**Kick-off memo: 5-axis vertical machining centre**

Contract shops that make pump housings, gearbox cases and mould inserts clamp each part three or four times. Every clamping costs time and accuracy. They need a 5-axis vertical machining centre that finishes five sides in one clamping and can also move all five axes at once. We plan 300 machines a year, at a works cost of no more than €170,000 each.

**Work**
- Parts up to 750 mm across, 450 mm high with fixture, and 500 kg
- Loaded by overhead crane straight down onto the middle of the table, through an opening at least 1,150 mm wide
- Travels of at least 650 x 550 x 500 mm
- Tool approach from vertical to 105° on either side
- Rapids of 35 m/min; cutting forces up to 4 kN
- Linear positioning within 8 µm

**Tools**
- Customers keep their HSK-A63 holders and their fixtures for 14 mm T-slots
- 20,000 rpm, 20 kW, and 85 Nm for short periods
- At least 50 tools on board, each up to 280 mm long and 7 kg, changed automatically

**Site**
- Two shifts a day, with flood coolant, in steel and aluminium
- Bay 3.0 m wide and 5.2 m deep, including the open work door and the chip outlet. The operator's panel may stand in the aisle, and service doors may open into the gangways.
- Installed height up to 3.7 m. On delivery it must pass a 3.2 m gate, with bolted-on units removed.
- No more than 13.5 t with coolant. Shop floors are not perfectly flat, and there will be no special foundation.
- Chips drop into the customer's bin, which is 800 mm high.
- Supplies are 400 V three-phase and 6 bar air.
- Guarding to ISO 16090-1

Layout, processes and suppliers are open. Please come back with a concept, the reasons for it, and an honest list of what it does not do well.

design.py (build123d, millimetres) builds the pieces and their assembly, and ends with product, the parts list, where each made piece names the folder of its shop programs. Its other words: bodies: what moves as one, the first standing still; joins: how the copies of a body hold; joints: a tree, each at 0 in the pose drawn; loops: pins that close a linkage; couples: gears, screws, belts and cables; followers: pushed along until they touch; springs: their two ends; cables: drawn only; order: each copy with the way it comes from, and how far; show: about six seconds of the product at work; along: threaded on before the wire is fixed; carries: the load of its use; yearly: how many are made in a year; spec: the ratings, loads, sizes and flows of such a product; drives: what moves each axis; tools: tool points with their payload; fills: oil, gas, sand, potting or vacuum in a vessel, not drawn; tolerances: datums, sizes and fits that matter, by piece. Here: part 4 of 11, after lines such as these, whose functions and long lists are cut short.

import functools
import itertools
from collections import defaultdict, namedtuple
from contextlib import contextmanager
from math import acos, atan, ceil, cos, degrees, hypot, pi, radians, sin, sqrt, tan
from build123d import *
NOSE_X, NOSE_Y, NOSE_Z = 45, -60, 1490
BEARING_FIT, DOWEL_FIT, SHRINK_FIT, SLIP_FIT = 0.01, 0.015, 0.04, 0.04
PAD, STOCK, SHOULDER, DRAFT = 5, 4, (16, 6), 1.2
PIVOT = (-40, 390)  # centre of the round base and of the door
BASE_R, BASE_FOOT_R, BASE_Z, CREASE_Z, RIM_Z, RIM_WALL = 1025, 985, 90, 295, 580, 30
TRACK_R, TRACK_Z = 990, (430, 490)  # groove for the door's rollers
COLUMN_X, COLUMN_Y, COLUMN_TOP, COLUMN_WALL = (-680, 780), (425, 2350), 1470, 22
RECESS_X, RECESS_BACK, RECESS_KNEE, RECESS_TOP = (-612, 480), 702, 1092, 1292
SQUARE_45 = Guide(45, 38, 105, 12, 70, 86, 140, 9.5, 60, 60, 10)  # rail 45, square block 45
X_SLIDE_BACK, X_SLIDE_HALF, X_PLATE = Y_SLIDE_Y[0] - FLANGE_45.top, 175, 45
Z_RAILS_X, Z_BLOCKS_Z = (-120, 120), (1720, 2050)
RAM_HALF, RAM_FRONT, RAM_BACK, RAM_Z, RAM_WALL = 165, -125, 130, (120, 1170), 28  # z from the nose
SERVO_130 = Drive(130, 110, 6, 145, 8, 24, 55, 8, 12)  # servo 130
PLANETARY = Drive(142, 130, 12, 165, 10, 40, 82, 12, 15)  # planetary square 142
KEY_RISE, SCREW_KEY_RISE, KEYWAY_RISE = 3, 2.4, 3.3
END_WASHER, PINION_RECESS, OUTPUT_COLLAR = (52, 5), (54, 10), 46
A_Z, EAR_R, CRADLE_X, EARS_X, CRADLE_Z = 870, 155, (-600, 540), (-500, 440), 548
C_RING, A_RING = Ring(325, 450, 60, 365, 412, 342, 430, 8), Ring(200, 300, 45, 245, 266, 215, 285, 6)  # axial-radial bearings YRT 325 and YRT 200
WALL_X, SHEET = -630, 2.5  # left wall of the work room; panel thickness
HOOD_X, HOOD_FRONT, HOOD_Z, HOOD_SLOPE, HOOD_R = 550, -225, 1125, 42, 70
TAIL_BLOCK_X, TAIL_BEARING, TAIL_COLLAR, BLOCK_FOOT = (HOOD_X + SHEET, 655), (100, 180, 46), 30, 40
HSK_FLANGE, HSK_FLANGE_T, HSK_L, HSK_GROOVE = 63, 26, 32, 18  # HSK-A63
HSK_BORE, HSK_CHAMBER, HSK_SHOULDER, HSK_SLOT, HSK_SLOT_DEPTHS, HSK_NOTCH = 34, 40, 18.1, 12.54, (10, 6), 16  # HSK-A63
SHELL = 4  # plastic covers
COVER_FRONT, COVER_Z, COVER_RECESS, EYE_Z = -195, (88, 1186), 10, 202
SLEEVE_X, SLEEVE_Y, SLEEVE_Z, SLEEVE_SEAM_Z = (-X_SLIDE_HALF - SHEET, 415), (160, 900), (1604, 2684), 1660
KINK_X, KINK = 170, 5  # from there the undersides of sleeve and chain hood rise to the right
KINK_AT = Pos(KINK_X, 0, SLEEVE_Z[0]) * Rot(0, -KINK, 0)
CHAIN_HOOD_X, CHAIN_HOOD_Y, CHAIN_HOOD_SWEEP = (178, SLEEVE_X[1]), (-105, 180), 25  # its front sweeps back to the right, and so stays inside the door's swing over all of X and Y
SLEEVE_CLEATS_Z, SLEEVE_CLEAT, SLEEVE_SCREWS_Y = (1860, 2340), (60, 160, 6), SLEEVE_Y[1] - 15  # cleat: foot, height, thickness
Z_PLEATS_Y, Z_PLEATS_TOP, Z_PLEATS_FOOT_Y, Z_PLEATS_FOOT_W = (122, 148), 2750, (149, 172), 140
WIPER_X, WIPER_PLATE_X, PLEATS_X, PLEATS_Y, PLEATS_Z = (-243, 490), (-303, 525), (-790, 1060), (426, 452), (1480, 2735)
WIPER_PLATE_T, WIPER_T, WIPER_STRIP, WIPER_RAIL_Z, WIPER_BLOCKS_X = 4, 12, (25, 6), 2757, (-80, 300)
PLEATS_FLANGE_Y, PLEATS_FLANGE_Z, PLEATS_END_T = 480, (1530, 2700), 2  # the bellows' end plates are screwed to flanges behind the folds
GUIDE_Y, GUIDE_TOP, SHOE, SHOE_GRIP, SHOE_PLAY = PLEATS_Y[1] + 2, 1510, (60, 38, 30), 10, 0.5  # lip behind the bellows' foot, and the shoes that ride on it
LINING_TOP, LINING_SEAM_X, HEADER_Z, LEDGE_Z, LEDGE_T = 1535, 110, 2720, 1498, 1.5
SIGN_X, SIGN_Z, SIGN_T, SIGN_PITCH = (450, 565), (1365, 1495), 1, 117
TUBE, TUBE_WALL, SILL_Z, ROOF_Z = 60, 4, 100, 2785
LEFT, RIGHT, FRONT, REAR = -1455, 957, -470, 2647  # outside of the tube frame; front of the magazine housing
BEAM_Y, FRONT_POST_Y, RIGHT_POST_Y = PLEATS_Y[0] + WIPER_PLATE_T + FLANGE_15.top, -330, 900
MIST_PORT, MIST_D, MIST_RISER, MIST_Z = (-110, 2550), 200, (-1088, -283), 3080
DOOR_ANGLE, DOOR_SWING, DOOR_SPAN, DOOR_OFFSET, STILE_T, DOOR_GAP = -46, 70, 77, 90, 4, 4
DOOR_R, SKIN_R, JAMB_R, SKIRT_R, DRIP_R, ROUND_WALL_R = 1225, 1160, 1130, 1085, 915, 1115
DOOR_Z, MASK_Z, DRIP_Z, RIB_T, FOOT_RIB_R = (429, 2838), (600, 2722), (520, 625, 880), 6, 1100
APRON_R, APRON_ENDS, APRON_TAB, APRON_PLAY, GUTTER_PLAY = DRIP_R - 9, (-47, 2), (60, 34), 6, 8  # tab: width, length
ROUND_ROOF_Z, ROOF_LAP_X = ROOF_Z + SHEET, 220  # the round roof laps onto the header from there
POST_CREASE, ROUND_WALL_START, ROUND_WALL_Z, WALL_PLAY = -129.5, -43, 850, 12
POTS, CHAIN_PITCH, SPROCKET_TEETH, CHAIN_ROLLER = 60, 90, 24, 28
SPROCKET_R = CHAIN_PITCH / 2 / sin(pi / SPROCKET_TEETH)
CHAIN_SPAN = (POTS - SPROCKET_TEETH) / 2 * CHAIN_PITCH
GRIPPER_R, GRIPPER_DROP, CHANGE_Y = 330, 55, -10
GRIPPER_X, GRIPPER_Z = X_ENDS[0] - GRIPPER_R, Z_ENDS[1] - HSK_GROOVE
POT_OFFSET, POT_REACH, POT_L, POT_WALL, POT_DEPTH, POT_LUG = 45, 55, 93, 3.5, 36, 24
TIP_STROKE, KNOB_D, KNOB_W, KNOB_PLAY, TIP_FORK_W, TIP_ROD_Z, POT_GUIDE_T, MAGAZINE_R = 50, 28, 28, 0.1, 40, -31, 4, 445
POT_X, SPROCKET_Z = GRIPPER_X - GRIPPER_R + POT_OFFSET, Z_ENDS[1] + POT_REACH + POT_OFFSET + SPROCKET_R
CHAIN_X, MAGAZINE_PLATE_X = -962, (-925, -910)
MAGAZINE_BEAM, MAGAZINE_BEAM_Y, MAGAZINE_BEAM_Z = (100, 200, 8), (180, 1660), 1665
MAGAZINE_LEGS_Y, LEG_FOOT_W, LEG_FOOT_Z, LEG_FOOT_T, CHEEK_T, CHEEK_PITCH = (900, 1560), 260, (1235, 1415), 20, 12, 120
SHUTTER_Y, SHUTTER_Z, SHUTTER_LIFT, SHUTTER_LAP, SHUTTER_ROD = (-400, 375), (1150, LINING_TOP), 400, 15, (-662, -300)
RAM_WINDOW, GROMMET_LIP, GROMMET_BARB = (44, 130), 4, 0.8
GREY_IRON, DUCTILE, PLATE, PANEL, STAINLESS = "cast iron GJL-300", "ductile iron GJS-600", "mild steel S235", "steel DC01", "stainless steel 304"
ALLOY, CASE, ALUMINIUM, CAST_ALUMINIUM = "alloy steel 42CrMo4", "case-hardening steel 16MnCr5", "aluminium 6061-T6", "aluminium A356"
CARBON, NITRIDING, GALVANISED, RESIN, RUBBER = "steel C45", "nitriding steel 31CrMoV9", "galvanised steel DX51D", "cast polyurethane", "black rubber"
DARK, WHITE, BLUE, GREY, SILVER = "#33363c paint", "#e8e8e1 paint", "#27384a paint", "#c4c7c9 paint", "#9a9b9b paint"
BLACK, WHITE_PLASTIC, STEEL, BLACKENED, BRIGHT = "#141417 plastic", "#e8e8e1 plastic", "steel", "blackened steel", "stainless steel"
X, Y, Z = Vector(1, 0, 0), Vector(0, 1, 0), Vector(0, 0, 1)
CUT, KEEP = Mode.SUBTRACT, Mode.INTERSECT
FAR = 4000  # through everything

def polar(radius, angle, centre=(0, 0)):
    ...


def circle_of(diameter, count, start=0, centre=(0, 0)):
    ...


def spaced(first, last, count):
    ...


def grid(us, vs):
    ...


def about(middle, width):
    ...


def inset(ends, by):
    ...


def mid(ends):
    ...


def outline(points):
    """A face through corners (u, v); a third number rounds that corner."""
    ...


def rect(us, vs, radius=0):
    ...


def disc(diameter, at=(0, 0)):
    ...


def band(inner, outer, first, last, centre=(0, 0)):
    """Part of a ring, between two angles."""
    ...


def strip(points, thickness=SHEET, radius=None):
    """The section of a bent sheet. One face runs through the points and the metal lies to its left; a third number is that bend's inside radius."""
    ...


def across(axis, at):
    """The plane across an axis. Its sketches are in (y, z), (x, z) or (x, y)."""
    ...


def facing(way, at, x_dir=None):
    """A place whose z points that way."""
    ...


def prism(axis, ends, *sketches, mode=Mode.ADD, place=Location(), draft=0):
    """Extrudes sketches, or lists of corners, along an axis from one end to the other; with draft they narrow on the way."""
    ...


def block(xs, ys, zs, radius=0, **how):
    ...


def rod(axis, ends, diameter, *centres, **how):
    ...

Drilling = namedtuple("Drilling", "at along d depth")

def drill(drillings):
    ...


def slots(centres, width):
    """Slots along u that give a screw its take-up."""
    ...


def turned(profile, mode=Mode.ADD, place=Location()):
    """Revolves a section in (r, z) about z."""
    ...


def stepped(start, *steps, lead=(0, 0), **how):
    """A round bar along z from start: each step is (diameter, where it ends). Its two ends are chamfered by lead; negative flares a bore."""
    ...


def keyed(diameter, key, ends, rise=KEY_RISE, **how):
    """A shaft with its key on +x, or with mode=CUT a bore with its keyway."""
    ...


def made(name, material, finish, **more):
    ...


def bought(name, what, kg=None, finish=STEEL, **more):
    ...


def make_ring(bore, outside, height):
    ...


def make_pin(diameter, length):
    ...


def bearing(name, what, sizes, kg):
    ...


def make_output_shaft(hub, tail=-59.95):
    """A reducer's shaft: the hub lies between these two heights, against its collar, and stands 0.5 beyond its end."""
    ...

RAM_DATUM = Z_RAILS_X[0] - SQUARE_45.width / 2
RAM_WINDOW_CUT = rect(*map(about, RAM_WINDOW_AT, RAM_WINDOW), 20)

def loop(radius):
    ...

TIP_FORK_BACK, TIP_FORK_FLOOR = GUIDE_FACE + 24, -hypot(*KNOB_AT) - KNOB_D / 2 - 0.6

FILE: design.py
# As the pot tips down, its flange comes to lie between two tapered pins, which centre it over the claw
POT_FLANGE, LOCATING_PIN, LOCATOR_Z, LOCATOR_TAB = 68, (16, 13, 8), -POT_REACH - 1, (54, -12)  # pin: diameter, height, spigot; tab: width, top
LOCATING_PINS_AT = grid([-POT_OFFSET], about(0, POT_FLANGE + LOCATING_PIN[0] + 0.1))
LOCATING_SEATS = [Drilling((*at, LOCATOR_Z), (0, 0, -1), LOCATING_PIN[2], POT_GUIDE_T + 1) for at in LOCATING_PINS_AT]


def pot_locator_blank():
    plate, half, (tab, top) = MAGAZINE_PLATE_X[0] - POT_X, LOCATING_PINS_AT[1][1] + 14, LOCATOR_TAB
    side = [(plate + 1, tab / 2), (plate - 14, tab / 2), (plate - 34, half), (-POT_OFFSET - 11, half, 6), (-POT_OFFSET - 11, POT_FLANGE / 2 - 0.5), (0, POT_FLANGE / 2 - 0.5), (TIP_FORK_BACK + TIP_STROKE + 3, TIP_FORK_W / 2 + 3, 2)]
    with BuildPart() as part:
        prism(Y, (-half, half), strip([(-2 * POT_OFFSET, LOCATOR_Z - POT_GUIDE_T), (plate, LOCATOR_Z - POT_GUIDE_T), (plate, top)], POT_GUIDE_T))
        prism(Z, (-FAR, FAR), side + [(u, -v, *radius) for u, v, *radius in side[::-1]], mode=KEEP)
        rod(X, (0, plate), 20, (0, TIP_ROD_Z), mode=CUT)
    return part.part


@made("Pot locator", PLATE, BLACKENED)
def make_pot_locator():
    """About the pin of the pot at the change point; it is screwed to the magazine plate, and straddles the tipping fork."""
    with BuildPart() as part:
        add(pot_locator_blank())
        drill(LOCATING_SEATS)
    return part.part


@made("Locating pin", PLATE, BLACKENED)
def make_locating_pin():
    diameter, height, spigot = LOCATING_PIN
    with BuildPart() as part:
        turned([(0, -POT_GUIDE_T), ((spigot - SLIP_FIT) / 2, -POT_GUIDE_T), ((spigot - SLIP_FIT) / 2, 0), (diameter / 2, 0), (diameter / 2, 4), (diameter / 2 - 3, height), (0, height)])
    return part.part


CHAIN_GUIDE_L, CHAIN_GUIDE_BACK = CHAIN_SPAN - 420, MAGAZINE_PLATE_X[0] - CHAIN_X
CHAIN_GUIDE = [(-7, -CHAIN_ROLLER / 2 - 0.2), (-7, -50), (CHAIN_GUIDE_BACK, -50), (CHAIN_GUIDE_BACK, -20), (7, -20), (7, -CHAIN_ROLLER / 2 - 0.2)]


@made("Chain guide", "UHMW-PE", "#2f6b45 plastic")
def make_chain_guide():
    """Under the chain's centre line; the rollers run on its tongue, between the side plates."""
    with BuildPart() as part:
        prism(Y, about(0, CHAIN_GUIDE_L), CHAIN_GUIDE)
    return part.part


bought("Pot pin", "ISO2338 8x40")(functools.partial(make_pin, 8, 40))
IDLER_BEARING = (40, 80, 30)
bearing("Idler bearing", "double-row angular-contact ball bearing", IDLER_BEARING, 0.6)


SPROCKET_T, TOOTH_CHAMFER, SPROCKET_BORE, SPROCKET_HUB_Z, AXLE_FLANGE = 14.2, (12, 2.5), 100, (-22, 24), (140, 12)  # the teeth are 0.93 of the chain's inner width
DRIVE_HUB_BORE = PLANETARY.shaft + SLIP_FIT  # 40 F7: pushed onto the gear motor's shaft by hand, driven by the key, clamped to the collar by the end washer
CIRCLIP, CIRCLIP_GROOVE = (70, 2.5), (83.5, 2.65)  # DIN 472 for a bore of 80
SPROCKET_D, SPROCKET_WINDOWS, ROLLER_SEAT = 2 * SPROCKET_R + 24, [disc(150, at) for at in circle_of(400, 6)], CHAIN_ROLLER / 2 + 0.2
# Each gap opens by 25 degrees a side, so that the rollers swing in and out
GAP_ROOT = (SPROCKET_R - ROLLER_SEAT / sin(radians(25)), 0)
SPROCKET_GAP = [(*GAP_ROOT, ROLLER_SEAT), polar(90, -25, GAP_ROOT), polar(90, 25, GAP_ROOT)]


def sprocket_section():
    half = [(SPROCKET_BORE / 2, SPROCKET_T / 2), (SPROCKET_D / 2 - TOOTH_CHAMFER[0], SPROCKET_T / 2), (SPROCKET_D / 2, SPROCKET_T / 2 - TOOTH_CHAMFER[1])]
    return [(r, -z) for r, z in half] + half[::-1]


@made("Sprocket", CARBON, BLACKENED)
def make_sprocket():
    zs = about(0, SPROCKET_T)
    with BuildPart() as part:
        turned(sprocket_section())
        prism(Z, zs, *[Rot(0, 0, 360 * k / SPROCKET_TEETH) * outline(SPROCKET_GAP) for k in range(SPROCKET_TEETH)], mode=CUT)
        prism(Z, zs, *SPROCKET_WINDOWS, mode=CUT)
    return part.part


def make_sprocket_hub(driven):
    low, top = SPROCKET_HUB_Z
    with BuildPart() as part:
        stepped(low, (SPROCKET_BORE - 0.1, SPROCKET_T / 2), (150, top), lead=(1, 0.5))
        if driven:
            keyed(DRIVE_HUB_BORE, PLANETARY.key, SPROCKET_HUB_Z, KEYWAY_RISE, mode=CUT)  # keyed hub 40
            stepped(low, (DRIVE_HUB_BORE, top), lead=(0, -1), mode=CUT)
        else:
            stepped(low, (70, -IDLER_BEARING[2] / 2), (IDLER_BEARING[1] - SHRINK_FIT, top), lead=(0, -1), mode=CUT)
            rod(Z, (IDLER_BEARING[2] / 2, IDLER_BEARING[2] / 2 + CIRCLIP_GROOVE[1]), CIRCLIP_GROOVE[0], mode=CUT)
    return part.part


@bought("Idler circlip", "internal circlip DIN 472, 80 x 2.5", None, BLACKENED, material="spring steel", flexible=True)
def make_idler_circlip():
    """Shuts the bearing in against the hub's shoulder."""
    inside, thickness = CIRCLIP
    with BuildPart() as part:
        prism(Z, (0, thickness), band(inside / 2, CIRCLIP_GROOVE[0] / 2, 15, 345))
        rod(Z, (0, thickness), 2.5, *[polar(inside / 2 + 2.5, angle) for angle in (21, 339)], mode=CUT)
    return part.part


make_drive_hub = made("Drive hub", CARBON, BLACKENED)(functools.partial(make_sprocket_hub, True))
make_idler_hub = made("Idler hub", CARBON, BLACKENED)(functools.partial(make_sprocket_hub, False))


@made("Idler axle", CARBON, BLACKENED)
def make_idler_axle():
    seat = MAGAZINE_PLATE_X[0] - CHAIN_X
    with BuildPart() as part:
        stepped(0.5 - IDLER_BEARING[2] / 2, (IDLER_BEARING[0] + BEARING_FIT, IDLER_BEARING[2] / 2), (50, seat - AXLE_FLANGE[1]), (AXLE_FLANGE[0], seat), lead=(1, 0.5))
    return part.part


CHAIN_MOTOR = "servo gear motor 8 Nm 1200 rpm 400 V 1 kW, hypoid and planetary 100:1, 700 Nm, backlash 2 arcmin, with absolute encoder and holding brake"
DRIVE_HUB_SEAT = [MAGAZINE_PLATE_X[1] - CHAIN_X - z for z in SPROCKET_HUB_Z[::-1]]
bought("Chain motor shaft", CHAIN_MOTOR)(functools.partial(make_output_shaft, DRIVE_HUB_SEAT))


@bought("Chain motor case", CHAIN_MOTOR, 27, SILVER)
def make_chain_motor_case():
    with BuildPart() as part:
        block(about(0, PLANETARY.flange), about(0, PLANETARY.flange), (-PLANETARY.flange_t, 0), 8)
        stepped(-150, (138, 0), (PLANETARY.spigot - 0.3, PLANETARY.spigot_h))
        rod(Y, (-70, 110), 80, (-80, -105))
        prism(Y, (110, 330), rect(about(-80, SERVO_130.flange), about(-105, SERVO_130.flange), 20))
        rod(Y, (330, 350), 26, *grid(about(-80, 44), [-105]))  # power and signal sockets
        stepped(-60, (PLANETARY.shaft + 10.1, -39.9), (OUTPUT_COLLAR + 0.1, PLANETARY.spigot_h), mode=CUT)
    return part.part


AXLE_SCREWS, AXLE_SLOT, MAGAZINE_PLATE_T = circle_of(110, 4, 45), 11.5, MAGAZINE_PLATE_X[1] - MAGAZINE_PLATE_X[0]
MAGAZINE_BOLTS_Y = (210, 600, 1000, 1560)  # between the plate's windows
# For the chain motor's spigot, and for the rod of the tipping cylinder
MAGAZINE_BORES = [Drilling((MAGAZINE_PLATE_X[0], CHANGE_Y + y, SPROCKET_Z + z), (1, 0, 0), diameter, MAGAZINE_PLATE_T)
                  for diameter, y, z in ((PLANETARY.spigot, CHAIN_SPAN, 0), (22, 0, TIP_ROD_Z - POT_OFFSET - SPROCKET_R))]


def magazine_plate_blank():
    centre = Pos(CHANGE_Y, SPROCKET_Z)
    windows = [rect(about(y, 330), (-255, 255), 80) for y in spaced(*inset((0, CHAIN_SPAN), 410), 3)]
    windows += [disc(150, polar(310, middle + angle, (y, 0))) for y, middle in ((0, 180), (CHAIN_SPAN, 0)) for angle in (-32, 0, 32)]
    with BuildPart() as part:
        prism(X, MAGAZINE_PLATE_X, centre * loop(MAGAZINE_R))
        prism(X, MAGAZINE_PLATE_X, *[centre * face for face in windows], mode=CUT)
    return part.part

@made("Magazine plate", PLATE, GREY)
def make_magazine_plate():
    with BuildPart() as part:
        add(magazine_plate_blank())
        prism(X, MAGAZINE_PLATE_X, *slots(AXLE_SCREWS, AXLE_SLOT), mode=CUT, place=Pos(0, CHANGE_Y, SPROCKET_Z))
        drill(MAGAZINE_BORES)
    return part.part


BEAM_X, BEAM_Z = (MAGAZINE_PLATE_X[1], MAGAZINE_PLATE_X[1] + MAGAZINE_BEAM[0]), about(MAGAZINE_BEAM_Z, MAGAZINE_BEAM[1])


@made("Magazine beam", PLATE, GREY)
def make_magazine_beam():
    wall = MAGAZINE_BEAM[2]
    with BuildPart() as part:
        prism(Y, MAGAZINE_BEAM_Y, rect(BEAM_X, BEAM_Z, 2 * wall))
        prism(Y, MAGAZINE_BEAM_Y, rect(inset(BEAM_X, wall), inset(BEAM_Z, wall), wall), mode=CUT)
    return part.part


@made("Magazine cheek", PLATE, GREY)
def make_magazine_cheek():
    foot, (low, top), toe, crest = COLUMN_X[0] - LEG_FOOT_T, inset(LEG_FOOT_Z, 5), BEAM_X[0] + 18, BEAM_Z[1] - 20
    with BuildPart() as part:
        prism(Y, about(0, CHEEK_T), [(foot, low), (foot, top), (BEAM_X[1] + 15, crest), (BEAM_X[1], crest), (BEAM_X[1], BEAM_Z[0], 8), (toe, BEAM_Z[0]), (toe, BEAM_Z[0] - 90, 40), (foot - 40, low, 20)])
    return part.part


@made("Magazine foot", PLATE, GREY)
def make_magazine_foot():
    with BuildPart() as part:
        prism(X, (COLUMN_X[0] - LEG_FOOT_T, COLUMN_X[0]), rect(about(0, LEG_FOOT_W), LEG_FOOT_Z, 10))
    return part.part


@made("Cam box plate", PLATE, GREY)
def make_cam_box_plate():
    """Closes the beam's front end and takes the cam box."""
    with BuildPart() as part:
        prism(Y, (MAGAZINE_BEAM_Y[0] - LEG_FOOT_T, MAGAZINE_BEAM_Y[0]), rect((BEAM_X[0], GRIPPER_X + 45), (BEAM_Z[0] - 10, GRIPPER_Z + CAM_BOX_Z[1]), 10))
    return part.part


CAM_BOX = "tool changer cam gearbox with brake motor 400 V 0.75 kW, 180 degrees and 55 mm stroke"
CAM_BOX_BACK, CAM_BOX_Z, YOKE_Z = MAGAZINE_PLATE_X[1] - GRIPPER_X, (100, 390), 320
CAM_BOX_SIDE, RELEASE_RING = MAGAZINE_BEAM_Y[0] - LEG_FOOT_T - CHANGE_Y, (120, 34)


@bought("Cam box case", CAM_BOX, 85, SILVER)
def make_cam_box_case():
    low, top = CAM_BOX_Z
    with BuildPart() as part:
        block((CAM_BOX_BACK, 55), (-130, CAM_BOX_SIDE), CAM_BOX_Z, 12)
        block((CAM_BOX_BACK, CAM_BOX_BACK + 20), about(0, 340), CAM_BOX_Z)
        stepped(RELEASE_RING[1], (RELEASE_RING[0], RELEASE_RING[1] + 12), (90, low))  # its ring presses the lock pins while the arm is up
        rod(Z, (top, top + 250), 140, (-80, 0))
        stepped(RELEASE_RING[1], (60.06, YOKE_Z - GRIPPER_DROP), (80.1, YOKE_Z + 20), mode=CUT)
    return part.part


bought("Cam box quill", CAM_BOX)(functools.partial(make_ring, 40.06, 60, YOKE_Z - 28))
bought("Cam box yoke", CAM_BOX)(functools.partial(make_ring, 50.1, 80, 20))


@bought("Cam box shaft", CAM_BOX)
def make_cam_box_shaft():
    with BuildPart() as part:
        stepped(-5, (GRIPPER_BORE - SLIP_FIT, 10), (80, 27.95), (40, YOKE_Z + 0.05), (50, YOKE_Z + 15))
    return part.part


GRIPPER_T, GRIPPER_BORE, CLAW_RIDGE = 20, 30, (55.2, 3.6)
# Each latch bears with its ball nose in the holder's groove, past the middle. Its rod reaches back to a lock pin, whose collar rises behind it as the arm drops
LATCH_X, LATCH_TIP, LATCH_STROKE = -18, GRIPPER_R - 22.4, 7
LATCH_D, LATCH_L, LATCH_NOSE, LATCH_NECK, LATCH_STOP_D, LATCH_SPRING_L = 12, 50, (8, 14), (7, 15), 4, 38  # nose: diameter, length; neck: diameter, where it begins
LOCK_AT, LOCK_STROKE, LOCK_COLLAR, LOCK_STEM, LOCK_BUTTON = (LATCH_X, 48), 5, (24, -3.5), (8, 24), (6, 14)  # collar and stem: diameter, top; button: bore, diameter
LATCH_BODY_D, LATCH_NOSE_R = LATCH_D - 0.05, LATCH_NOSE[0] / 2 - 0.1
LATCH_BACK, LATCH_ROD_D, LATCH_SOCKET = LATCH_TIP - LATCH_L, 6, 10
LATCH_ROD_SEAT = Drilling((0, 0, 0), (0, 0, 1), LATCH_ROD_D - 0.03, LATCH_SOCKET)
LATCH_ROD_Z = (LOCK_AT[1] + LOCK_COLLAR[0] / 2 + 0.5 - LATCH_BACK, LATCH_SOCKET)
LATCH_STOP_AT = (LATCH_X + (LATCH_NECK[0] + LATCH_STOP_D) / 2 + 0.1, LATCH_BACK + LATCH_NECK[1] + LATCH_STOP_D / 2)
LATCH_FLOOR = LATCH_BACK - LATCH_SPRING_L
LATCH_BORES = [Drilling((side * LATCH_X, side * start, 0), (0, -side, 0), diameter, start - end) for side in (1, -1)
               for diameter, start, end in ((LATCH_D, LATCH_TIP, LATCH_FLOOR), (LATCH_ROD_D + 0.5, LATCH_FLOOR, LOCK_AT[1]))]
LOCK_GUIDES, LOCK_POCKETS = ([Drilling((side * LOCK_AT[0], side * LOCK_AT[1], -GRIPPER_T / 2), (0, 0, 1), diameter, depth) for side in (1, -1)]
                             for diameter, depth in ((LOCK_STEM[0], GRIPPER_T), (LOCK_COLLAR[0], GRIPPER_T / 2 + LOCK_COLLAR[1] + LOCK_STROKE)))


def gripper_arm():
    """Parked along y. Each claw opens the way the arm turns; its ridge enters the holder's groove, and the key under the ridge the notch in the holder's flange."""
    end, zs, mouth, ridge, flank = GRIPPER_R + 42, about(0, GRIPPER_T), HSK_FLANGE + 0.4, about(0, CLAW_RIDGE[1]), HSK_NOTCH / 2 - 0.05
    half = [(50, end, 50), (-8, end, 5), (-8, GRIPPER_R), (-34, GRIPPER_R), (-34, GRIPPER_R - 90, 80), (-50, 60, 80)]
    groove, flange = (rect((-100, width / 2), about(0, width), width / 2) for width in (CLAW_RIDGE[0], mouth))  # HSK-A63 groove and flange
    key = [(CLAW_RIDGE[0] / 2, flank - 0.5), (HSK_FLANGE / 2 - 1.2, flank), (mouth, flank)]
    reliefs = [rect((18, 36), about(side * (flank + 4), 8), 4) for side in (-1, 1)]
    with BuildPart() as part:
        prism(Z, zs, half + [(-u, -v, *radius) for u, v, *radius in half])
        for side in (0, 180):
            claw = Rot(0, 0, side) * Pos(0, GRIPPER_R)
            for heights, room in ((zs, groove), ((ridge[1], zs[1]), flange), ((zs[0], ridge[0]), flange + reliefs - outline(key + [(u, -v) for u, v in key[::-1]]))):
                prism(Z, heights, room, mode=CUT, place=claw)
            block((-100, -8), (-mouth / 2, 0), zs, 6.5, mode=CUT, place=claw)  # the ridge ends at the latch
        rod(Z, zs, GRIPPER_BORE, mode=CUT)
    return part.part


@made("Gripper", ALLOY, BLACKENED)
def make_gripper():
    with BuildPart() as part:
        add(gripper_arm())
        drill(LOCK_GUIDES + LOCK_POCKETS)
        drill(LATCH_BORES)
    return part.part


@made("Latch", ALLOY, BLACKENED)
def make_latch():
    """The stop pin lies in its neck."""
    body, (neck, start), nose = LATCH_BODY_D, LATCH_NECK, LATCH_NOSE[0]
    with BuildPart() as part:
        stepped(0, (body, start), (neck, start + LATCH_STOP_D + LATCH_STROKE), (body, LATCH_L - LATCH_NOSE[1]), (nose, LATCH_L), lead=(0.3, 0))
        fillet(part.edges().sort_by(Axis.Z)[-1], LATCH_NOSE_R)
        drill([LATCH_ROD_SEAT])
    return part.part


@made("Latch rod", "hardened shaft steel", STEEL)
def make_latch_rod():
    with BuildPart() as part:
        rod(Z, LATCH_ROD_Z, LATCH_ROD_D)
    return part.part


@made("Lock pin", ALLOY, BLACKENED)
def make_lock_pin():
    with BuildPart() as part:
        stepped(-GRIPPER_T / 2, (LOCK_COLLAR[0] - 0.1, LOCK_COLLAR[1]), (LOCK_STEM[0] - 0.05, LOCK_STEM[1]), (LOCK_BUTTON[0] + 0.03, RELEASE_RING[1] - 0.5), lead=(0.5, 0.5))
    return part.part


make_lock_button = made("Lock button", "phosphor bronze", "bronze")(functools.partial(make_ring, *LOCK_BUTTON, RELEASE_RING[1] - LOCK_STEM[1]))
bought("Latch spring", "compression spring, wire 1.4, 11.4 across, 12 coils, free length 55", 0.006, material="spring steel")(functools.partial(make_ring, 8.6, 11.4, LATCH_SPRING_L))
bought("Lock spring", "compression spring, wire 1, 11 across, 6 coils, free length 26", 0.002, material="spring steel")(functools.partial(make_ring, 9, 11, LOCK_STEM[1] - GRIPPER_T / 2))

OUTER_WALL_X = WALL_X - SHEET
SHUTTER_TOP = SHUTTER_Z[1] + 40


@made("Shutter", STAINLESS, BRIGHT)
def make_shutter():
    face = OUTER_WALL_X - 0.3
    with BuildPart() as part:
        prism(Y, inset(SHUTTER_Y, -SHUTTER_LAP), rect((face - SHEET, face), (SHUTTER_Z[0] - SHUTTER_LAP, SHUTTER_TOP - 10)))
        prism(Y, (SHUTTER_Y[0] + 10, CHANGE_Y - 190), strip([(face, SHUTTER_TOP - 20), (face, SHUTTER_TOP), (face - 50, SHUTTER_TOP)]))
    return part.part


SHUTTER_GUIDE_Z = (SHUTTER_Z[0] - SHUTTER_LAP, SHUTTER_TOP + SHUTTER_LIFT)
SHUTTER_GUIDE = [(0, 0.3), (0, 20), (-14, 20), (-14, -10), (-SHEET - 0.6, -10), (-SHEET - 0.6, 0.3)]


@made("Shutter guide", ALUMINIUM, "aluminium")
def make_shutter_guide():
    with BuildPart() as part:
        prism(Z, about(0, SHUTTER_GUIDE_Z[1] - SHUTTER_GUIDE_Z[0]), SHUTTER_GUIDE)
    return part.part


SHUTTER_CYLINDER = f"air cylinder 32 x {SHUTTER_LIFT}, 6 bar, with feet and reed switches"
CYLINDER_Z = (SHUTTER_LIFT + 20, 2 * SHUTTER_LIFT + 120)


@bought("Shutter cylinder", SHUTTER_CYLINDER, 1.6, "aluminium")
def make_shutter_cylinder():
    wall = OUTER_WALL_X - SHUTTER_ROD[0]
    with BuildPart() as part:
        block(about(0, 45), about(0, 45), CYLINDER_Z, 5)
        for z in inset(CYLINDER_Z, 15):
            block((wall - 14, wall), about(0, 90), about(z, 30))
        stepped(CYLINDER_Z[0], (12.06, CYLINDER_Z[0] + 40), (32.06, CYLINDER_Z[1] - 40), mode=CUT)
    return part.part


@bought("Shutter rod", SHUTTER_CYLINDER, 0.5)
def make_shutter_rod():
    with BuildPart() as part:
        stepped(0, (12, CYLINDER_Z[0] + 40), (32, CYLINDER_Z[0] + 60))
    return part.part


# ======== Covers of the ram and the X slide


COVER_HALF, COVER_BACK, COVER_CROWN, COVER_DRAFT = RAM_HALF + SHEET + SHELL, RAM_FRONT + 28, 50, 1.2
COVER_ROUNDS, COVER_CORNERS = (75, 32, 26), (60, 30)  # how far the crown reaches in from sides, chin and brow; radii of the lower and upper corners
COVER_SKIRT_Z = (COVER_Z[0] + 66, COVER_Z[1] - 36)
# The middle screws place the cover; the others sit in slots, in which the plastic shrinks and grows against the iron
COVER_SCREWS_Y, COVER_SCREWS_Z, COVER_SLOT_W, COVER_SEAT_W, COVER_CREEP = RAM_FRONT + 14, spaced(*inset(RAM_Z, 70), 3), 7, 12, 2.5


def cover_section(y, insets, radii):
    """The ram cover's outline at one depth."""
    half, low, top = COVER_HALF - insets[0], COVER_Z[0] + insets[1], COVER_Z[1] - insets[2]
    return across(Y, y) * outline([(-half, low, radii[0]), (half, low, radii[0]), (half, top, radii[1]), (-half, top, radii[1])])


def cover_body(wall, back=COVER_BACK):
    """The solid inside the cover's skin, or inside its wall: a drafted skirt, an elliptic crown, and the recess of the inlay."""
    shoulder, last = COVER_FRONT + COVER_CROWN, sin(radians(80))
    lean = [wall + (RAM_FRONT - y) * tan(radians(COVER_DRAFT)) for y in (back, shoulder)]
    crown = [cover_section(shoulder - (COVER_CROWN - wall) * sin(a) / last, [lean[1] + (reach - wall) * (1 - cos(a)) for reach in COVER_ROUNDS], [r - lean[1] - (r / 3 - wall) * (1 - cos(a)) for r in COVER_CORNERS])
             for a in map(radians, spaced(0, 80, 6))]
    # The recess rises at 30 degrees from its floor and runs out at 15: how far each section has grown, and its height
    slopes = [(grown + 0.25 * wall, height - wall) for grown, height in ((0, 0), (9, 5), (35, 12))]
    recess = [across(Y, COVER_FRONT + COVER_RECESS - out) * outline([(-108 - grown, 117 - grown, 24 + grown), (108 + grown, 117 - grown, 24 + grown), (66 + grown, 878 + grown, 20 + grown), (-66 - grown, 878 + grown, 20 + grown)])
              for grown, out in slopes]
    with BuildPart() as body:
        loft([cover_section(y, [by] * 3, [r - by for r in COVER_CORNERS]) for y, by in zip((back, shoulder), lean)])
        loft(crown)
        loft(recess, ruled=True, mode=CUT)
    return body.part


def cover_slots(width):
    """Their ends in y and z."""
    return [(about(COVER_SCREWS_Y, width), about(z, width + 2 * COVER_CREEP)) for z in COVER_SCREWS_Z[::2]]


def keyhole():
    """The inlay's outline: a long tongue on a square foot."""
    right = [(93, 120, 14), (93, 226, 30), (60, 262, 30), (53, 860, 10)]
    return right + [(-u, *rest) for u, *rest in right[::-1]]


@made("Ram cover", "ABS", WHITE_PLASTIC)
def make_ram_cover():
    with BuildPart() as part:
        add(cover_body(0))
        add(cover_body(SHELL, COVER_BACK + 1), mode=CUT)
        for zs in ((0, COVER_SKIRT_Z[0]), (COVER_SKIRT_Z[1], FAR)):  # only the sides lap over the ram
            block((-FAR, FAR), (RAM_FRONT - 0.5, FAR), zs, mode=CUT)
        for side in (-1, 1):
            for width, floor in ((COVER_SEAT_W, COVER_HALF), (COVER_SLOT_W, RAM_HALF)):
                prism(X, (side * floor, side * FAR), *[rect(*ends, width / 2) for ends in cover_slots(width)], mode=CUT)
    return part.part


@made("Ram inlay", RESIN, BLACK)
def make_ram_inlay():
    floor, eye = COVER_FRONT + COVER_RECESS, facing(-Y, (0, COVER_FRONT + COVER_RECESS, EYE_Z))
    with BuildPart() as part:
        prism(Y, (floor - 12, floor), keyhole())
        fillet(part.edges().group_by(Axis.Y)[0], 4)
        prism(Y, (floor - 17, floor), [(-32, EYE_Z - 78, 14), (32, EYE_Z - 78, 14), (29, 640, 20), (-29, 640, 20)])
        turned([(0, 0), (70, 0), (70, 12), (65, 18), (0, 18)], place=eye)
        turned([(0, 11), (20, 11, 25), (30, 3), (35, 3), (52, 18), (0, 18)], mode=CUT, place=eye)
    return part.part


RAM_SHEET_Y, RAM_SHEET_Z = (RAM_FRONT, RAM_BACK + 25), (RAM_Z[0] - 20, RAM_Z[1] + 3)


@made("Ram side sheet", PANEL, BLUE)
def make_ram_side_sheet():
    """Folded over the ram's open top, onto the entry sheet's edge."""
    low, top = RAM_SHEET_Z
    with BuildPart() as part:
        prism(Y, RAM_SHEET_Y, strip([(SHEET, low), (SHEET, top), (2 * (RAM_HALF + SHEET), top)]))
        block(about(RAM_HALF + SHEET, 150), (RAM_BACK + 10, FAR), (top, FAR), 8, mode=CUT)  # passes the Z screw's pulley
    return part.part


@made("Ram entry sheet", PANEL, BLUE)
def make_ram_entry_sheet():
    with BuildPart() as part:
        prism(X, (0, SHEET), rect(RAM_SHEET_Y, RAM_SHEET_Z, 4))
        prism(X, (0, SHEET), RAM_WINDOW_CUT, mode=CUT)
    return part.part


def under_sleeve(x, by=0):
    """The place (x, z) so far under the sleeve."""
    return x, SLEEVE_Z[0] - by + max(x - KINK_X, 0) * tan(radians(KINK))


def round_sleeve(by):
    """The sleeve's outline, so far outside it."""
    (left, right), top = inset(SLEEVE_X, -by), SLEEVE_Z[1] + by
    return [*[under_sleeve(x, by) for x in (left, KINK_X, right)], (right, top), (left, top)]


RAIL_NOTCHES = [rect(about(x, SQUARE_45.width + 6), (0, RAM_BACK + SQUARE_45.height + 3)) for x in Z_RAILS_X]  # the ram's rails pass here


@made("Sleeve", STAINLESS, BRIGHT)
def make_sleeve():
    (left, right), (low, top) = SLEEVE_X, SLEEVE_Z
    with BuildPart() as part:
        prism(Y, SLEEVE_Y, strip([(left, top - SHEET), (left, low), (KINK_X, low, 16), under_sleeve(right), (right, SLEEVE_SEAM_Z)]))
        prism(Z, (low, low + SHEET), *RAIL_NOTCHES, mode=CUT)
    return part.part


@made("Sleeve lid", STAINLESS, BRIGHT)
def make_sleeve_lid():
    with BuildPart() as part:
        prism(Y, SLEEVE_Y, strip([(SLEEVE_X[1], SLEEVE_SEAM_Z), (SLEEVE_X[1], SLEEVE_Z[1]), (SLEEVE_X[0], SLEEVE_Z[1])]))
        prism(Z, (0, FAR), *RAIL_NOTCHES, mode=CUT)
        block(about(0, Z_PLEATS_FOOT_W), Z_PLEATS_FOOT_Y, (SLEEVE_Z[1] - SHEET, SLEEVE_Z[1]), 3)  # carries the holder of the Z bellows
    return part.part


@made("Sleeve cleat", PLATE, GREY)
def make_sleeve_cleat():
    """Ties the sleeve's right wall to the X slide's back plate."""
    (foot, height, thickness), side, back = SLEEVE_CLEAT, SLEEVE_X[1] - SHEET, X_SLIDE_BACK - X_PLATE
    with BuildPart() as part:
        prism(Z, about(0, height), strip([(side, SLEEVE_SCREWS_Y - 15), (side, back), (side - foot, back)], thickness))
    return part.part


Z_PLEATS_Z = (NOSE_Z + RAM_SHEET_Z[1] + SHEET, Z_PLEATS_TOP)


@made("Z bellows holder", STAINLESS, BRIGHT)
def make_z_bellows_holder():
    """Its foot lies forward between the ram's rails, which keeps its web clear of the wiper at the rear end of Y."""
    (toe, web), foot = Z_PLEATS_FOOT_Y, SLEEVE_Z[1] + SHEET
    with BuildPart() as part:
        prism(X, about(0, 2 * X_SLIDE_HALF), strip([(Z_PLEATS_Y[0], Z_PLEATS_TOP), (web, Z_PLEATS_TOP), (web, foot + SHEET + 0.5)]))
        prism(X, about(0, Z_PLEATS_FOOT_W), strip([(web, foot + 20), (web, foot), (toe, foot)]))
    return part.part


@bought("Z bellows", "pleated way cover bellows, 350 wide, 40 to 620 long", 0.8, "#1d1e21 plastic")
def make_z_bellows():
    """Shuts the sleeve's mouth over the lowered ram, in front of the Z screw, its belt and its scale."""
    (front, back), cloth = Z_PLEATS_Y, 10
    folds = [(front + (back - front - cloth) * (k % 2), z) for k, z in enumerate(spaced(*Z_PLEATS_Z, 29))]
    with BuildPart() as part:
        prism(X, about(0, 2 * X_SLIDE_HALF), folds + [(y + cloth, z) for y, z in folds[::-1]])
    return part.part


RAM_WIPER_Y, RAM_WIPER_T = (RAM_BACK + 0.3, CHAIN_HOOD_Y[1]), 5


@bought("Ram wiper", "profiled way wiper, stainless holder with a polyurethane lip, 330 long", 0.3, BRIGHT)
def make_ram_wiper():
    """Closes the slot between the ram and the sleeve."""
    zs = (SLEEVE_Z[0] - RAM_WIPER_T, SLEEVE_Z[0])
    with BuildPart() as part:
        block(about(0, 2 * RAM_HALF - 1), RAM_WIPER_Y, zs)
        prism(Z, zs, *[rect(about(x, SQUARE_45.width + 0.6), (0, RAM_WIPER_Y[0] + SQUARE_45.height)) for x in Z_RAILS_X], mode=CUT)
        block((-FAR, RAM_DATUM), (0, RAM_WIPER_Y[0] + SHOULDER[1]), zs, mode=CUT)
    return part.part


def chain_hood_room(xs, back):
    """What lies inside the chain hood."""
    front_at = Pos(CHAIN_HOOD_X[0], CHAIN_HOOD_Y[0]) * Rot(0, 0, CHAIN_HOOD_SWEEP)
    with BuildPart(mode=Mode.PRIVATE) as room:
        block((-100, 500), (0, 400), (0, SLEEVE_Z[1]), place=front_at)
        block((-FAR, FAR), (-FAR, FAR), (-FAR, 0), mode=CUT, place=KINK_AT)
        for end, radius in ((0, 70), (-1, 20)):
            fillet(room.faces().sort_by(Axis.Y.located(front_at))[0].edges().sort_by(Axis.Z)[end], radius)
        block(xs, (-FAR, back), (0, FAR), mode=KEEP)
    return room.part


@made("Chain hood", PANEL, BLUE)
def make_chain_hood():
    inside = [face for face in chain_hood_room(CHAIN_HOOD_X, CHAIN_HOOD_Y[1]).faces() if abs(face.normal_at().X) < 0.99 and face.normal_at().Y < 0.99]
    with BuildPart() as part:
        add(Solid.thicken(Shell(inside), SHEET))
    return part.part


@made("Chain hood cheek", PANEL, BLUE)
def make_chain_hood_cheek():
    side = chain_hood_room(CHAIN_HOOD_X, SLEEVE_Y[0] - 0.5).faces().sort_by(Axis.X)[-1]
    with BuildPart() as part:
        extrude(side, SHEET, dir=-X)
    return part.part


@made("Wiper plate", STAINLESS, BRIGHT)
def make_wiper_plate():
    """It hangs from a rail, and two shoes guide its foot. Its sides are folded back: they stiffen it and take the bellows."""
    (left, right), ys = WIPER_PLATE_X, (PLEATS_Y[0], PLEATS_Y[0] + WIPER_PLATE_T)
    with BuildPart() as part:
        prism(Y, ys, rect(WIPER_PLATE_X, (PLEATS_Z[0], ROOF_Z - 2)))
        prism(Y, ys, *[rect(about(x, 6 * WIPER_PLATE_T), inset(PLEATS_FLANGE_Z, -WIPER_PLATE_T - 1), 2) for x in WIPER_PLATE_X], mode=CUT)
        prism(Z, PLEATS_FLANGE_Z, strip([(left, PLEATS_FLANGE_Y), (left, ys[0]), (right, ys[0]), (right, PLEATS_FLANGE_Y)], WIPER_PLATE_T, 5))
        prism(Y, ys, [(*corner, 5) for corner in round_sleeve(5)], mode=CUT)
    return part.part


SHOE_LIP = GUIDE_Y - PLEATS_Y[0] - WIPER_PLATE_T


@made("Wiper shoe", "acetal (POM)", BLACK)
def make_wiper_shoe():
    """Behind the wiper plate's foot; its groove straddles the guide's lip"""
    length, depth, height = SHOE
    with BuildPart() as part:
        block(about(0, length), (0, depth), (0, height))
        block(about(0, length), about(SHOE_LIP + TRACK_T / 2, TRACK_T + SHOE_PLAY), (0, SHOE_GRIP + 2), mode=CUT)
    return part.part


@bought("Wiper", "framed wiper, stainless holder with a polyurethane lip, 593 x 1080", 3, BRIGHT)
def make_wiper():
    """Five mitred strips hold the lip round the sleeve."""
    ys = (PLEATS_Y[0] - WIPER_T, PLEATS_Y[0])
    with BuildPart() as part:
        prism(Y, ys, rect(WIPER_X, (LINING_TOP + 3, HEADER_Z - 3)))
        prism(Y, (ys[0], ys[0] + 8), rect(inset(WIPER_X, 18), (LINING_TOP + 42, HEADER_Z - 6)), mode=CUT)
        prism(Y, (ys[1] - WIPER_STRIP[1], ys[1]), round_sleeve(WIPER_STRIP[0]))
        prism(Y, (ys[0], ys[0] + 7), *[strip(mitre, 0.8) for mitre in zip(round_sleeve(-1), round_sleeve(WIPER_STRIP[0] + 1))], mode=CUT)
        prism(Y, ys, round_sleeve(0.1), mode=CUT)
    return part.part


LEFT_PLEATS, RIGHT_PLEATS = (PLEATS_X[0], NOSE_X + WIPER_PLATE_X[0]), (NOSE_X + WIPER_PLATE_X[1], PLEATS_X[1])


def make_pleats(xs):
    """Folded cloth behind, overlapping stainless slats in front, and a plate at each end."""
    (front, back), edges = PLEATS_Y, spaced(*xs, 15)
    slats = [corner for a, b in zip(edges, edges[1:]) for corner in ((a, front), (b - 7, front + 1), (b - 1, front + 7))]
    folds = [(x, back - 16 * (k % 2)) for k, x in enumerate(spaced(*xs, 29))]
    with BuildPart() as part:
        prism(Z, PLEATS_Z, slats + [(xs[1], front)] + folds[::-1])
        prism(Z, PLEATS_FLANGE_Z, *[rect(about(x, PLEATS_END_T), (mid(PLEATS_Y), PLEATS_FLANGE_Y)) for x in inset(xs, PLEATS_END_T / 2)])
    return part.part


for name, xs in (("Left", LEFT_PLEATS), ("Right", RIGHT_PLEATS)):
    bought(f"{name} bellows", "pleated way cover bellows with stainless slats, 1260 high, 65 to 955 long", 9, BRIGHT)(functools.partial(make_pleats, xs))

TRACK_T, END_BAR_T = 4, 6


@made("Bellows track", STAINLESS, BRIGHT)
def make_bellows_track():
    """An angle: the bellows run between its lip and the rear lining"""
    with BuildPart() as part:
        prism(X, inset(PLEATS_X, -END_BAR_T), strip([(PLEATS_Y[0], COLUMN_TOP), (GUIDE_Y + TRACK_T, COLUMN_TOP), (GUIDE_Y + TRACK_T, GUIDE_TOP)], TRACK_T, 5))
    return part.part


@made("Bellows end bar", STAINLESS, BRIGHT)
def make_bellows_end_bar():
    front, floor = PLEATS_Y[0], COLUMN_TOP + TRACK_T
    with BuildPart() as part:
        prism(X, (0, END_BAR_T), [(front, floor), (GUIDE_Y, floor, 6), (GUIDE_Y, GUIDE_TOP), (PLEATS_FLANGE_Y, GUIDE_TOP), (PLEATS_FLANGE_Y, HEADER_Z), (front, HEADER_Z)])
    return part.part


# ======== Lining of the work room

LINING_Y = COLUMN_Y[0] - SHEET
LINING_RIGHT = PIVOT[0] + ROUND_WALL_R - 3
DOOR_AT = Pos(*PIVOT) * Rot(0, 0, DOOR_ANGLE)
POST_AT = Pos(*PIVOT) * Rot(0, 0, DOOR_ANGLE - DOOR_SWING)
POST_FACE = -DOOR_OFFSET - DOOR_GAP
# Where lines pass through sheet, in grommets: the tilt clamp's hose, the lamp's and the light bar's cables, those on the roof and those of the tank
CLAMP_HOLE, LAMP_HOLE, LIGHT_HOLE, ROOF_HOLE, TANK_HOLE, SMALL_HOLE, LARGE_HOLE = (796, 615), (1020, 2755), (-760, 1080), (-850, 590), (720, 760), 25, 80


def make_grommet(hole):
    """Its barb snaps through the sheet."""
    with BuildPart() as part:
        stepped(-4, (hole + 2 * GROMMET_BARB, 0), (hole, SHEET), (hole + 2 * GROMMET_LIP, SHEET + 2), lead=(2, 1))
        rod(Z, (-4, SHEET + 2), hole - 6, mode=CUT)
    return part.part


for diameter in (SMALL_HOLE, LARGE_HOLE):
    bought(f"Grommet {diameter}", f"rubber grommet for a hole of {diameter}", None, RUBBER, material="rubber NBR")(functools.partial(make_grommet, diameter))


def over_drip(y):
    """The lower right edge of a wall across the machine at y: the door's drip skirt passes under it."""
    edge = ((APRON_R - APRON_PLAY, RIM_Z), (APRON_R - APRON_PLAY, DRIP_Z[1] + 5), (ROUND_WALL_R - 3, ROUND_WALL_Z))
    return [(round(PIVOT[0] + sqrt(r**2 - (y - PIVOT[1]) ** 2)), z) for r, z in edge]


LINING_EDGES, LINING_SEAM = inset(RECESS_X, 10), about(LINING_SEAM_X, 1)


@made("Left rear lining", STAINLESS, BRIGHT)
def make_left_rear_lining():
    left, seam = LINING_EDGES[0], LINING_SEAM[0]
    with BuildPart() as part:
        prism(Y, (LINING_Y, COLUMN_Y[0]), [(COLUMN_X[0], RIM_Z), (left, RIM_Z), (left, RECESS_KNEE), (left + 84, RECESS_TOP), (seam, RECESS_TOP), (seam, LINING_TOP), (COLUMN_X[0], LINING_TOP)])
    return part.part


@made("Right rear lining", STAINLESS, BRIGHT)
def make_right_rear_lining():
    right, seam, edge = LINING_EDGES[1], LINING_SEAM[1], over_drip(LINING_Y)
    with BuildPart() as part:
        prism(Y, (LINING_Y, COLUMN_Y[0]), [(seam, RECESS_TOP), (right - 72, RECESS_TOP), (right - 15, A_Z + EAR_R), (right, RIM_Z), *edge, (edge[-1][0], LINING_TOP), (seam, LINING_TOP)])
        rod(Y, (0, FAR), SMALL_HOLE, CLAMP_HOLE, mode=CUT)
    return part.part


@made("Ledge", STAINLESS, BRIGHT)
def make_ledge():
    """A joggled strip under the pleated covers."""
    with BuildPart() as part:
        prism(X, (WALL_X + 1, RIGHT - 10), strip([(LINING_Y, LEDGE_Z), (LINING_Y, LEDGE_Z + 14), (LINING_Y - 7, LINING_TOP - 12), (LINING_Y - 7, LINING_TOP)], LEDGE_T))
    return part.part


@made("Sign plate", "aluminium 5052-H32", BLUE)
def make_sign_plate():
    with BuildPart() as part:
        prism(Y, (LINING_Y - SIGN_T, LINING_Y), rect(SIGN_X, SIGN_Z, 5))
        rod(Y, (LINING_Y - SIGN_T, LINING_Y), 6, *grid(inset(SIGN_X, 8), inset(SIGN_Z, 8)), mode=CUT)
    return part.part


@made("Recess lining", STAINLESS, BRIGHT)
def make_recess_lining():
    slope = (RECESS_TOP - RECESS_KNEE) / (RECESS_BACK - COLUMN_Y[0])
    with BuildPart() as part:
        prism(X, inset(RECESS_X, 1), strip([(RECESS_BACK, 505), (RECESS_BACK, RECESS_KNEE - 1), (COLUMN_Y[0] + 3, RECESS_TOP - 1 - 3 * slope)]))
    return part.part


LEFT_WALL_Y = (-590, LINING_Y - 0.5)


@made("Left lining", STAINLESS, BRIGHT)
def make_left_lining():
    xs = (OUTER_WALL_X, WALL_X)
    with BuildPart() as part:
        prism(X, xs, rect(LEFT_WALL_Y, (RIM_Z, LINING_TOP)))
        prism(X, xs, rect(SHUTTER_Y, (SHUTTER_Z[0], FAR), 15), rect(about(0, A_RING.collar), (0, A_Z + A_RING.collar / 2), A_RING.collar / 2), mode=CUT)
    return part.part


@made("Left wall", PANEL, WHITE)
def make_left_wall():
    """The upper left wall and the fixed roof beside the door."""
    with BuildPart() as part:
        prism(Y, (LEFT_WALL_Y[0], LINING_Y - 5), strip([(WALL_X, LINING_TOP), (WALL_X, ROOF_Z), (0, ROOF_Z)]))
        block((-FAR, FAR), (POST_FACE - STILE_T, FAR), (ROOF_Z - 1, FAR), mode=CUT, place=POST_AT)
        block((OUTER_WALL_X, WALL_X), (PLEATS_Y[0] - WIPER_T - 3, FAR), (LINING_TOP, HEADER_Z), mode=CUT)  # the wiper frame passes at the tool change
        rod(X, (OUTER_WALL_X, WALL_X), MIST_D, MIST_PORT, mode=CUT)
    return part.part


@made("Hood cheek", STAINLESS, BRIGHT)
def make_hood_cheek():
    xs = (HOOD_X, TAIL_BLOCK_X[0])
    with BuildPart() as part:
        prism(Z, (RIM_Z, HOOD_Z), strip([(xs[1], HOOD_FRONT), (xs[1], LINING_Y), (HOOD_X - 45, LINING_Y)]))
        prism(X, (0, FAR), [(HOOD_FRONT, RIM_Z), (FAR, RIM_Z), (FAR, HOOD_Z), (HOOD_FRONT, HOOD_Z, 1.13 * HOOD_R)], mode=KEEP)
        prism(X, xs, rect(about(0, 136), (0, A_Z + 68), 68), mode=CUT)
    return part.part


@made("Hood", STAINLESS, BRIGHT)
def make_hood():
    """One sheet, bent along a line that rises to the right; it sheds chips off the tail block."""
    left, edge = TAIL_BLOCK_X[0], over_drip(HOOD_FRONT)
    with BuildPart(mode=Mode.PRIVATE) as room:
        prism(X, (-FAR, FAR), [(HOOD_FRONT + SHEET, -FAR), (LINING_Y - 0.5, -FAR), (LINING_Y - 0.5, -SHEET), (HOOD_FRONT + SHEET, -SHEET, HOOD_R)], place=Pos(left, 0, HOOD_Z) * Rot(0, -HOOD_SLOPE, 0))
        prism(Y, (-FAR, FAR), [(left + 1.7, RIM_Z), *edge, (FAR, edge[-1][1]), (FAR, FAR), (left + 1.7, FAR)], mode=KEEP)
        rod(Z, (0, FAR), 2 * (ROUND_WALL_R - 4), PIVOT, mode=KEEP)
    inside = [face for face in room.faces() if face.normal_at().Y < -0.99 or face.normal_at().Z > 0.1]
    with BuildPart() as part:
        add(Solid.thicken(Shell(inside), SHEET))
    return part.part


HEADER_Y = LINING_Y - 2


@made("Header", PANEL, SILVER)
def make_header():
    with BuildPart() as part:
        prism(X, (OUTER_WALL_X, LINING_RIGHT - 6), strip([(HEADER_Y, HEADER_Z), (HEADER_Y, ROOF_Z), (BEAM_Y + TUBE, ROOF_Z)]))
        rod(Y, (0, FAR), SMALL_HOLE, LAMP_HOLE, mode=CUT)
    return part.part


ROUND_WALL_END = degrees(acos((RIGHT - PIVOT[0]) / ROUND_WALL_R))


@made("Round wall", PANEL, DARK, inside=WHITE)
def make_round_wall():
    """Its rear edge is bent onto the frame's post, its roof is screwed to the cross beam, and its skirt to the apron on the base."""
    bend_r = 10
    turn = degrees(acos((RIGHT + SHEET + bend_r - PIVOT[0]) / (ROUND_WALL_R + SHEET + bend_r)))
    bend = polar(ROUND_WALL_R + SHEET + bend_r, turn, PIVOT)
    with BuildPart() as part:
        prism(Z, (ROUND_WALL_Z, ROUND_ROOF_Z), band(ROUND_WALL_R, ROUND_WALL_R + SHEET, ROUND_WALL_START, turn, PIVOT), band(bend_r, bend_r + SHEET, 180, 180 + turn, bend),
              rect((RIGHT, RIGHT + SHEET), (bend[1], RIGHT_POST_Y + TUBE / 2)))
        block((0, FAR), (BEAM_Y + TUBE, FAR), (ROOF_Z, FAR), mode=CUT)  # under the rear roof
    return part.part


SKIRT_SLOPE, SKIRT_FACETS = [(ROUND_WALL_R + 2, ROUND_WALL_Z), (DRIP_R - 8, DRIP_Z[1] + 4)], 8


@made("Round skirt", PANEL, DARK)
def make_round_skirt():
    """Closes the round wall below; the door's drip skirt runs under it. Eight facets, bent on the brake."""
    section = Plane.XZ * strip(SKIRT_SLOPE)
    with BuildPart() as part:
        loft([Pos(*PIVOT) * Rot(0, 0, angle) * section for angle in spaced(ROUND_WALL_START, ROUND_WALL_END - 2, SKIRT_FACETS + 1)], ruled=True)
    return part.part


@made("Round roof", PANEL, WHITE)
def make_round_roof():
    zs, front, back = (ROUND_ROOF_Z, ROUND_ROOF_Z + SHEET), HEADER_Y + SHEET, BEAM_Y + TUBE
    with BuildPart() as part:
        prism(Z, zs, band(130, ROUND_WALL_R + SHEET, ROUND_WALL_START, ROUND_WALL_END, PIVOT))
        prism(Z, zs, [(0, front), (ROOF_LAP_X, front, 10), (ROOF_LAP_X, back, 10), (FAR, back), (FAR, FAR), (0, FAR)], mode=CUT)
    return part.part


LAP_EDGE, LAP_ANGLE = STILE_T + 2 - DOOR_OFFSET, ROUND_WALL_START - DOOR_ANGLE + 1
SHUT_STILE = DOOR_SPAN - DOOR_SWING - degrees((DOOR_OFFSET - STILE_T / 2) / (ROUND_WALL_R + WALL_PLAY))  # where the shut door's trailing stile stands

@made("Wall lap strip", PANEL, WHITE)
def make_wall_lap_strip():
    """Fitted once the door hangs; it carries the round wall on under the shut door."""
    with BuildPart() as part:
        prism(Z, (ROUND_WALL_Z, ROUND_ROOF_Z - 0.5), band(ROUND_WALL_R - SHEET, ROUND_WALL_R, SHUT_STILE - 1, LAP_ANGLE + 1))
    return part.part


SKIRT_FACET = (ROUND_WALL_END - 2 - ROUND_WALL_START) / SKIRT_FACETS
SKIRT_TOP, SKIRT_FOOT = (Vector(r * cos(radians(SKIRT_FACET / 2)), 0, z) for r, z in SKIRT_SLOPE)
FACETS_AT = [Pos(*PIVOT) * Rot(0, 0, ROUND_WALL_START + SKIRT_FACET * (k + 0.5)) for k in range(SKIRT_FACETS)]
UP_THE_SKIRT = Plane(SKIRT_FOOT, x_dir=SKIRT_TOP - SKIRT_FOOT, z_dir=(SKIRT_TOP - SKIRT_FOOT).cross(Y)).location
SKIRT_LAP_AT, APRON_FACE = FACETS_AT[0] * UP_THE_SKIRT, APRON_R * cos(radians(SKIRT_FACET / 2))
APRON_HEADS, APRON_FEET = FACETS_AT[:5:2], [FACETS_AT[0] * Pos(0, -95), FACETS_AT[2], FACETS_AT[4]]


@made("Round apron", STAINLESS, BRIGHT)
def make_round_apron():
    """Follows the round skirt's facets back to the rear lining. Three feet stand on the basin's shelf and three tabs carry the skirt; coolant drains through the 5 mm under its edge"""
    (width, length), shelf, top = APRON_TAB, TRACK_Z[1], DRIP_Z[1]
    ends = [polar(APRON_FACE / cos(radians(angle - ROUND_WALL_START - SKIRT_FACET * facet)), angle, PIVOT) for angle, facet in ((APRON_ENDS[0], 0.5), (APRON_ENDS[1], 5.5))]
    slope = (SKIRT_TOP - SKIRT_FOOT).normalized()
    knee, tip = SKIRT_FOOT + slope * ((APRON_FACE - SKIRT_FOOT.X) / slope.X), SKIRT_FOOT + slope * length
    with BuildPart() as part:
        prism(Z, (shelf + 2 * SHEET + 0.5, top), strip([ends[0], *[polar(APRON_R, ROUND_WALL_START + SKIRT_FACET * k, PIVOT) for k in range(1, 6)], ends[1]], radius=10))
        for place in APRON_FEET:
            prism(Y, about(0, width), strip([(APRON_FACE - length, shelf), (APRON_FACE, shelf), (APRON_FACE, top)]), place=place)
        for place in APRON_HEADS:
            prism(Y, about(0, width), strip([(APRON_FACE, top - length), (knee.X, knee.Z), (tip.X, tip.Z)]), place=place)
    return part.part
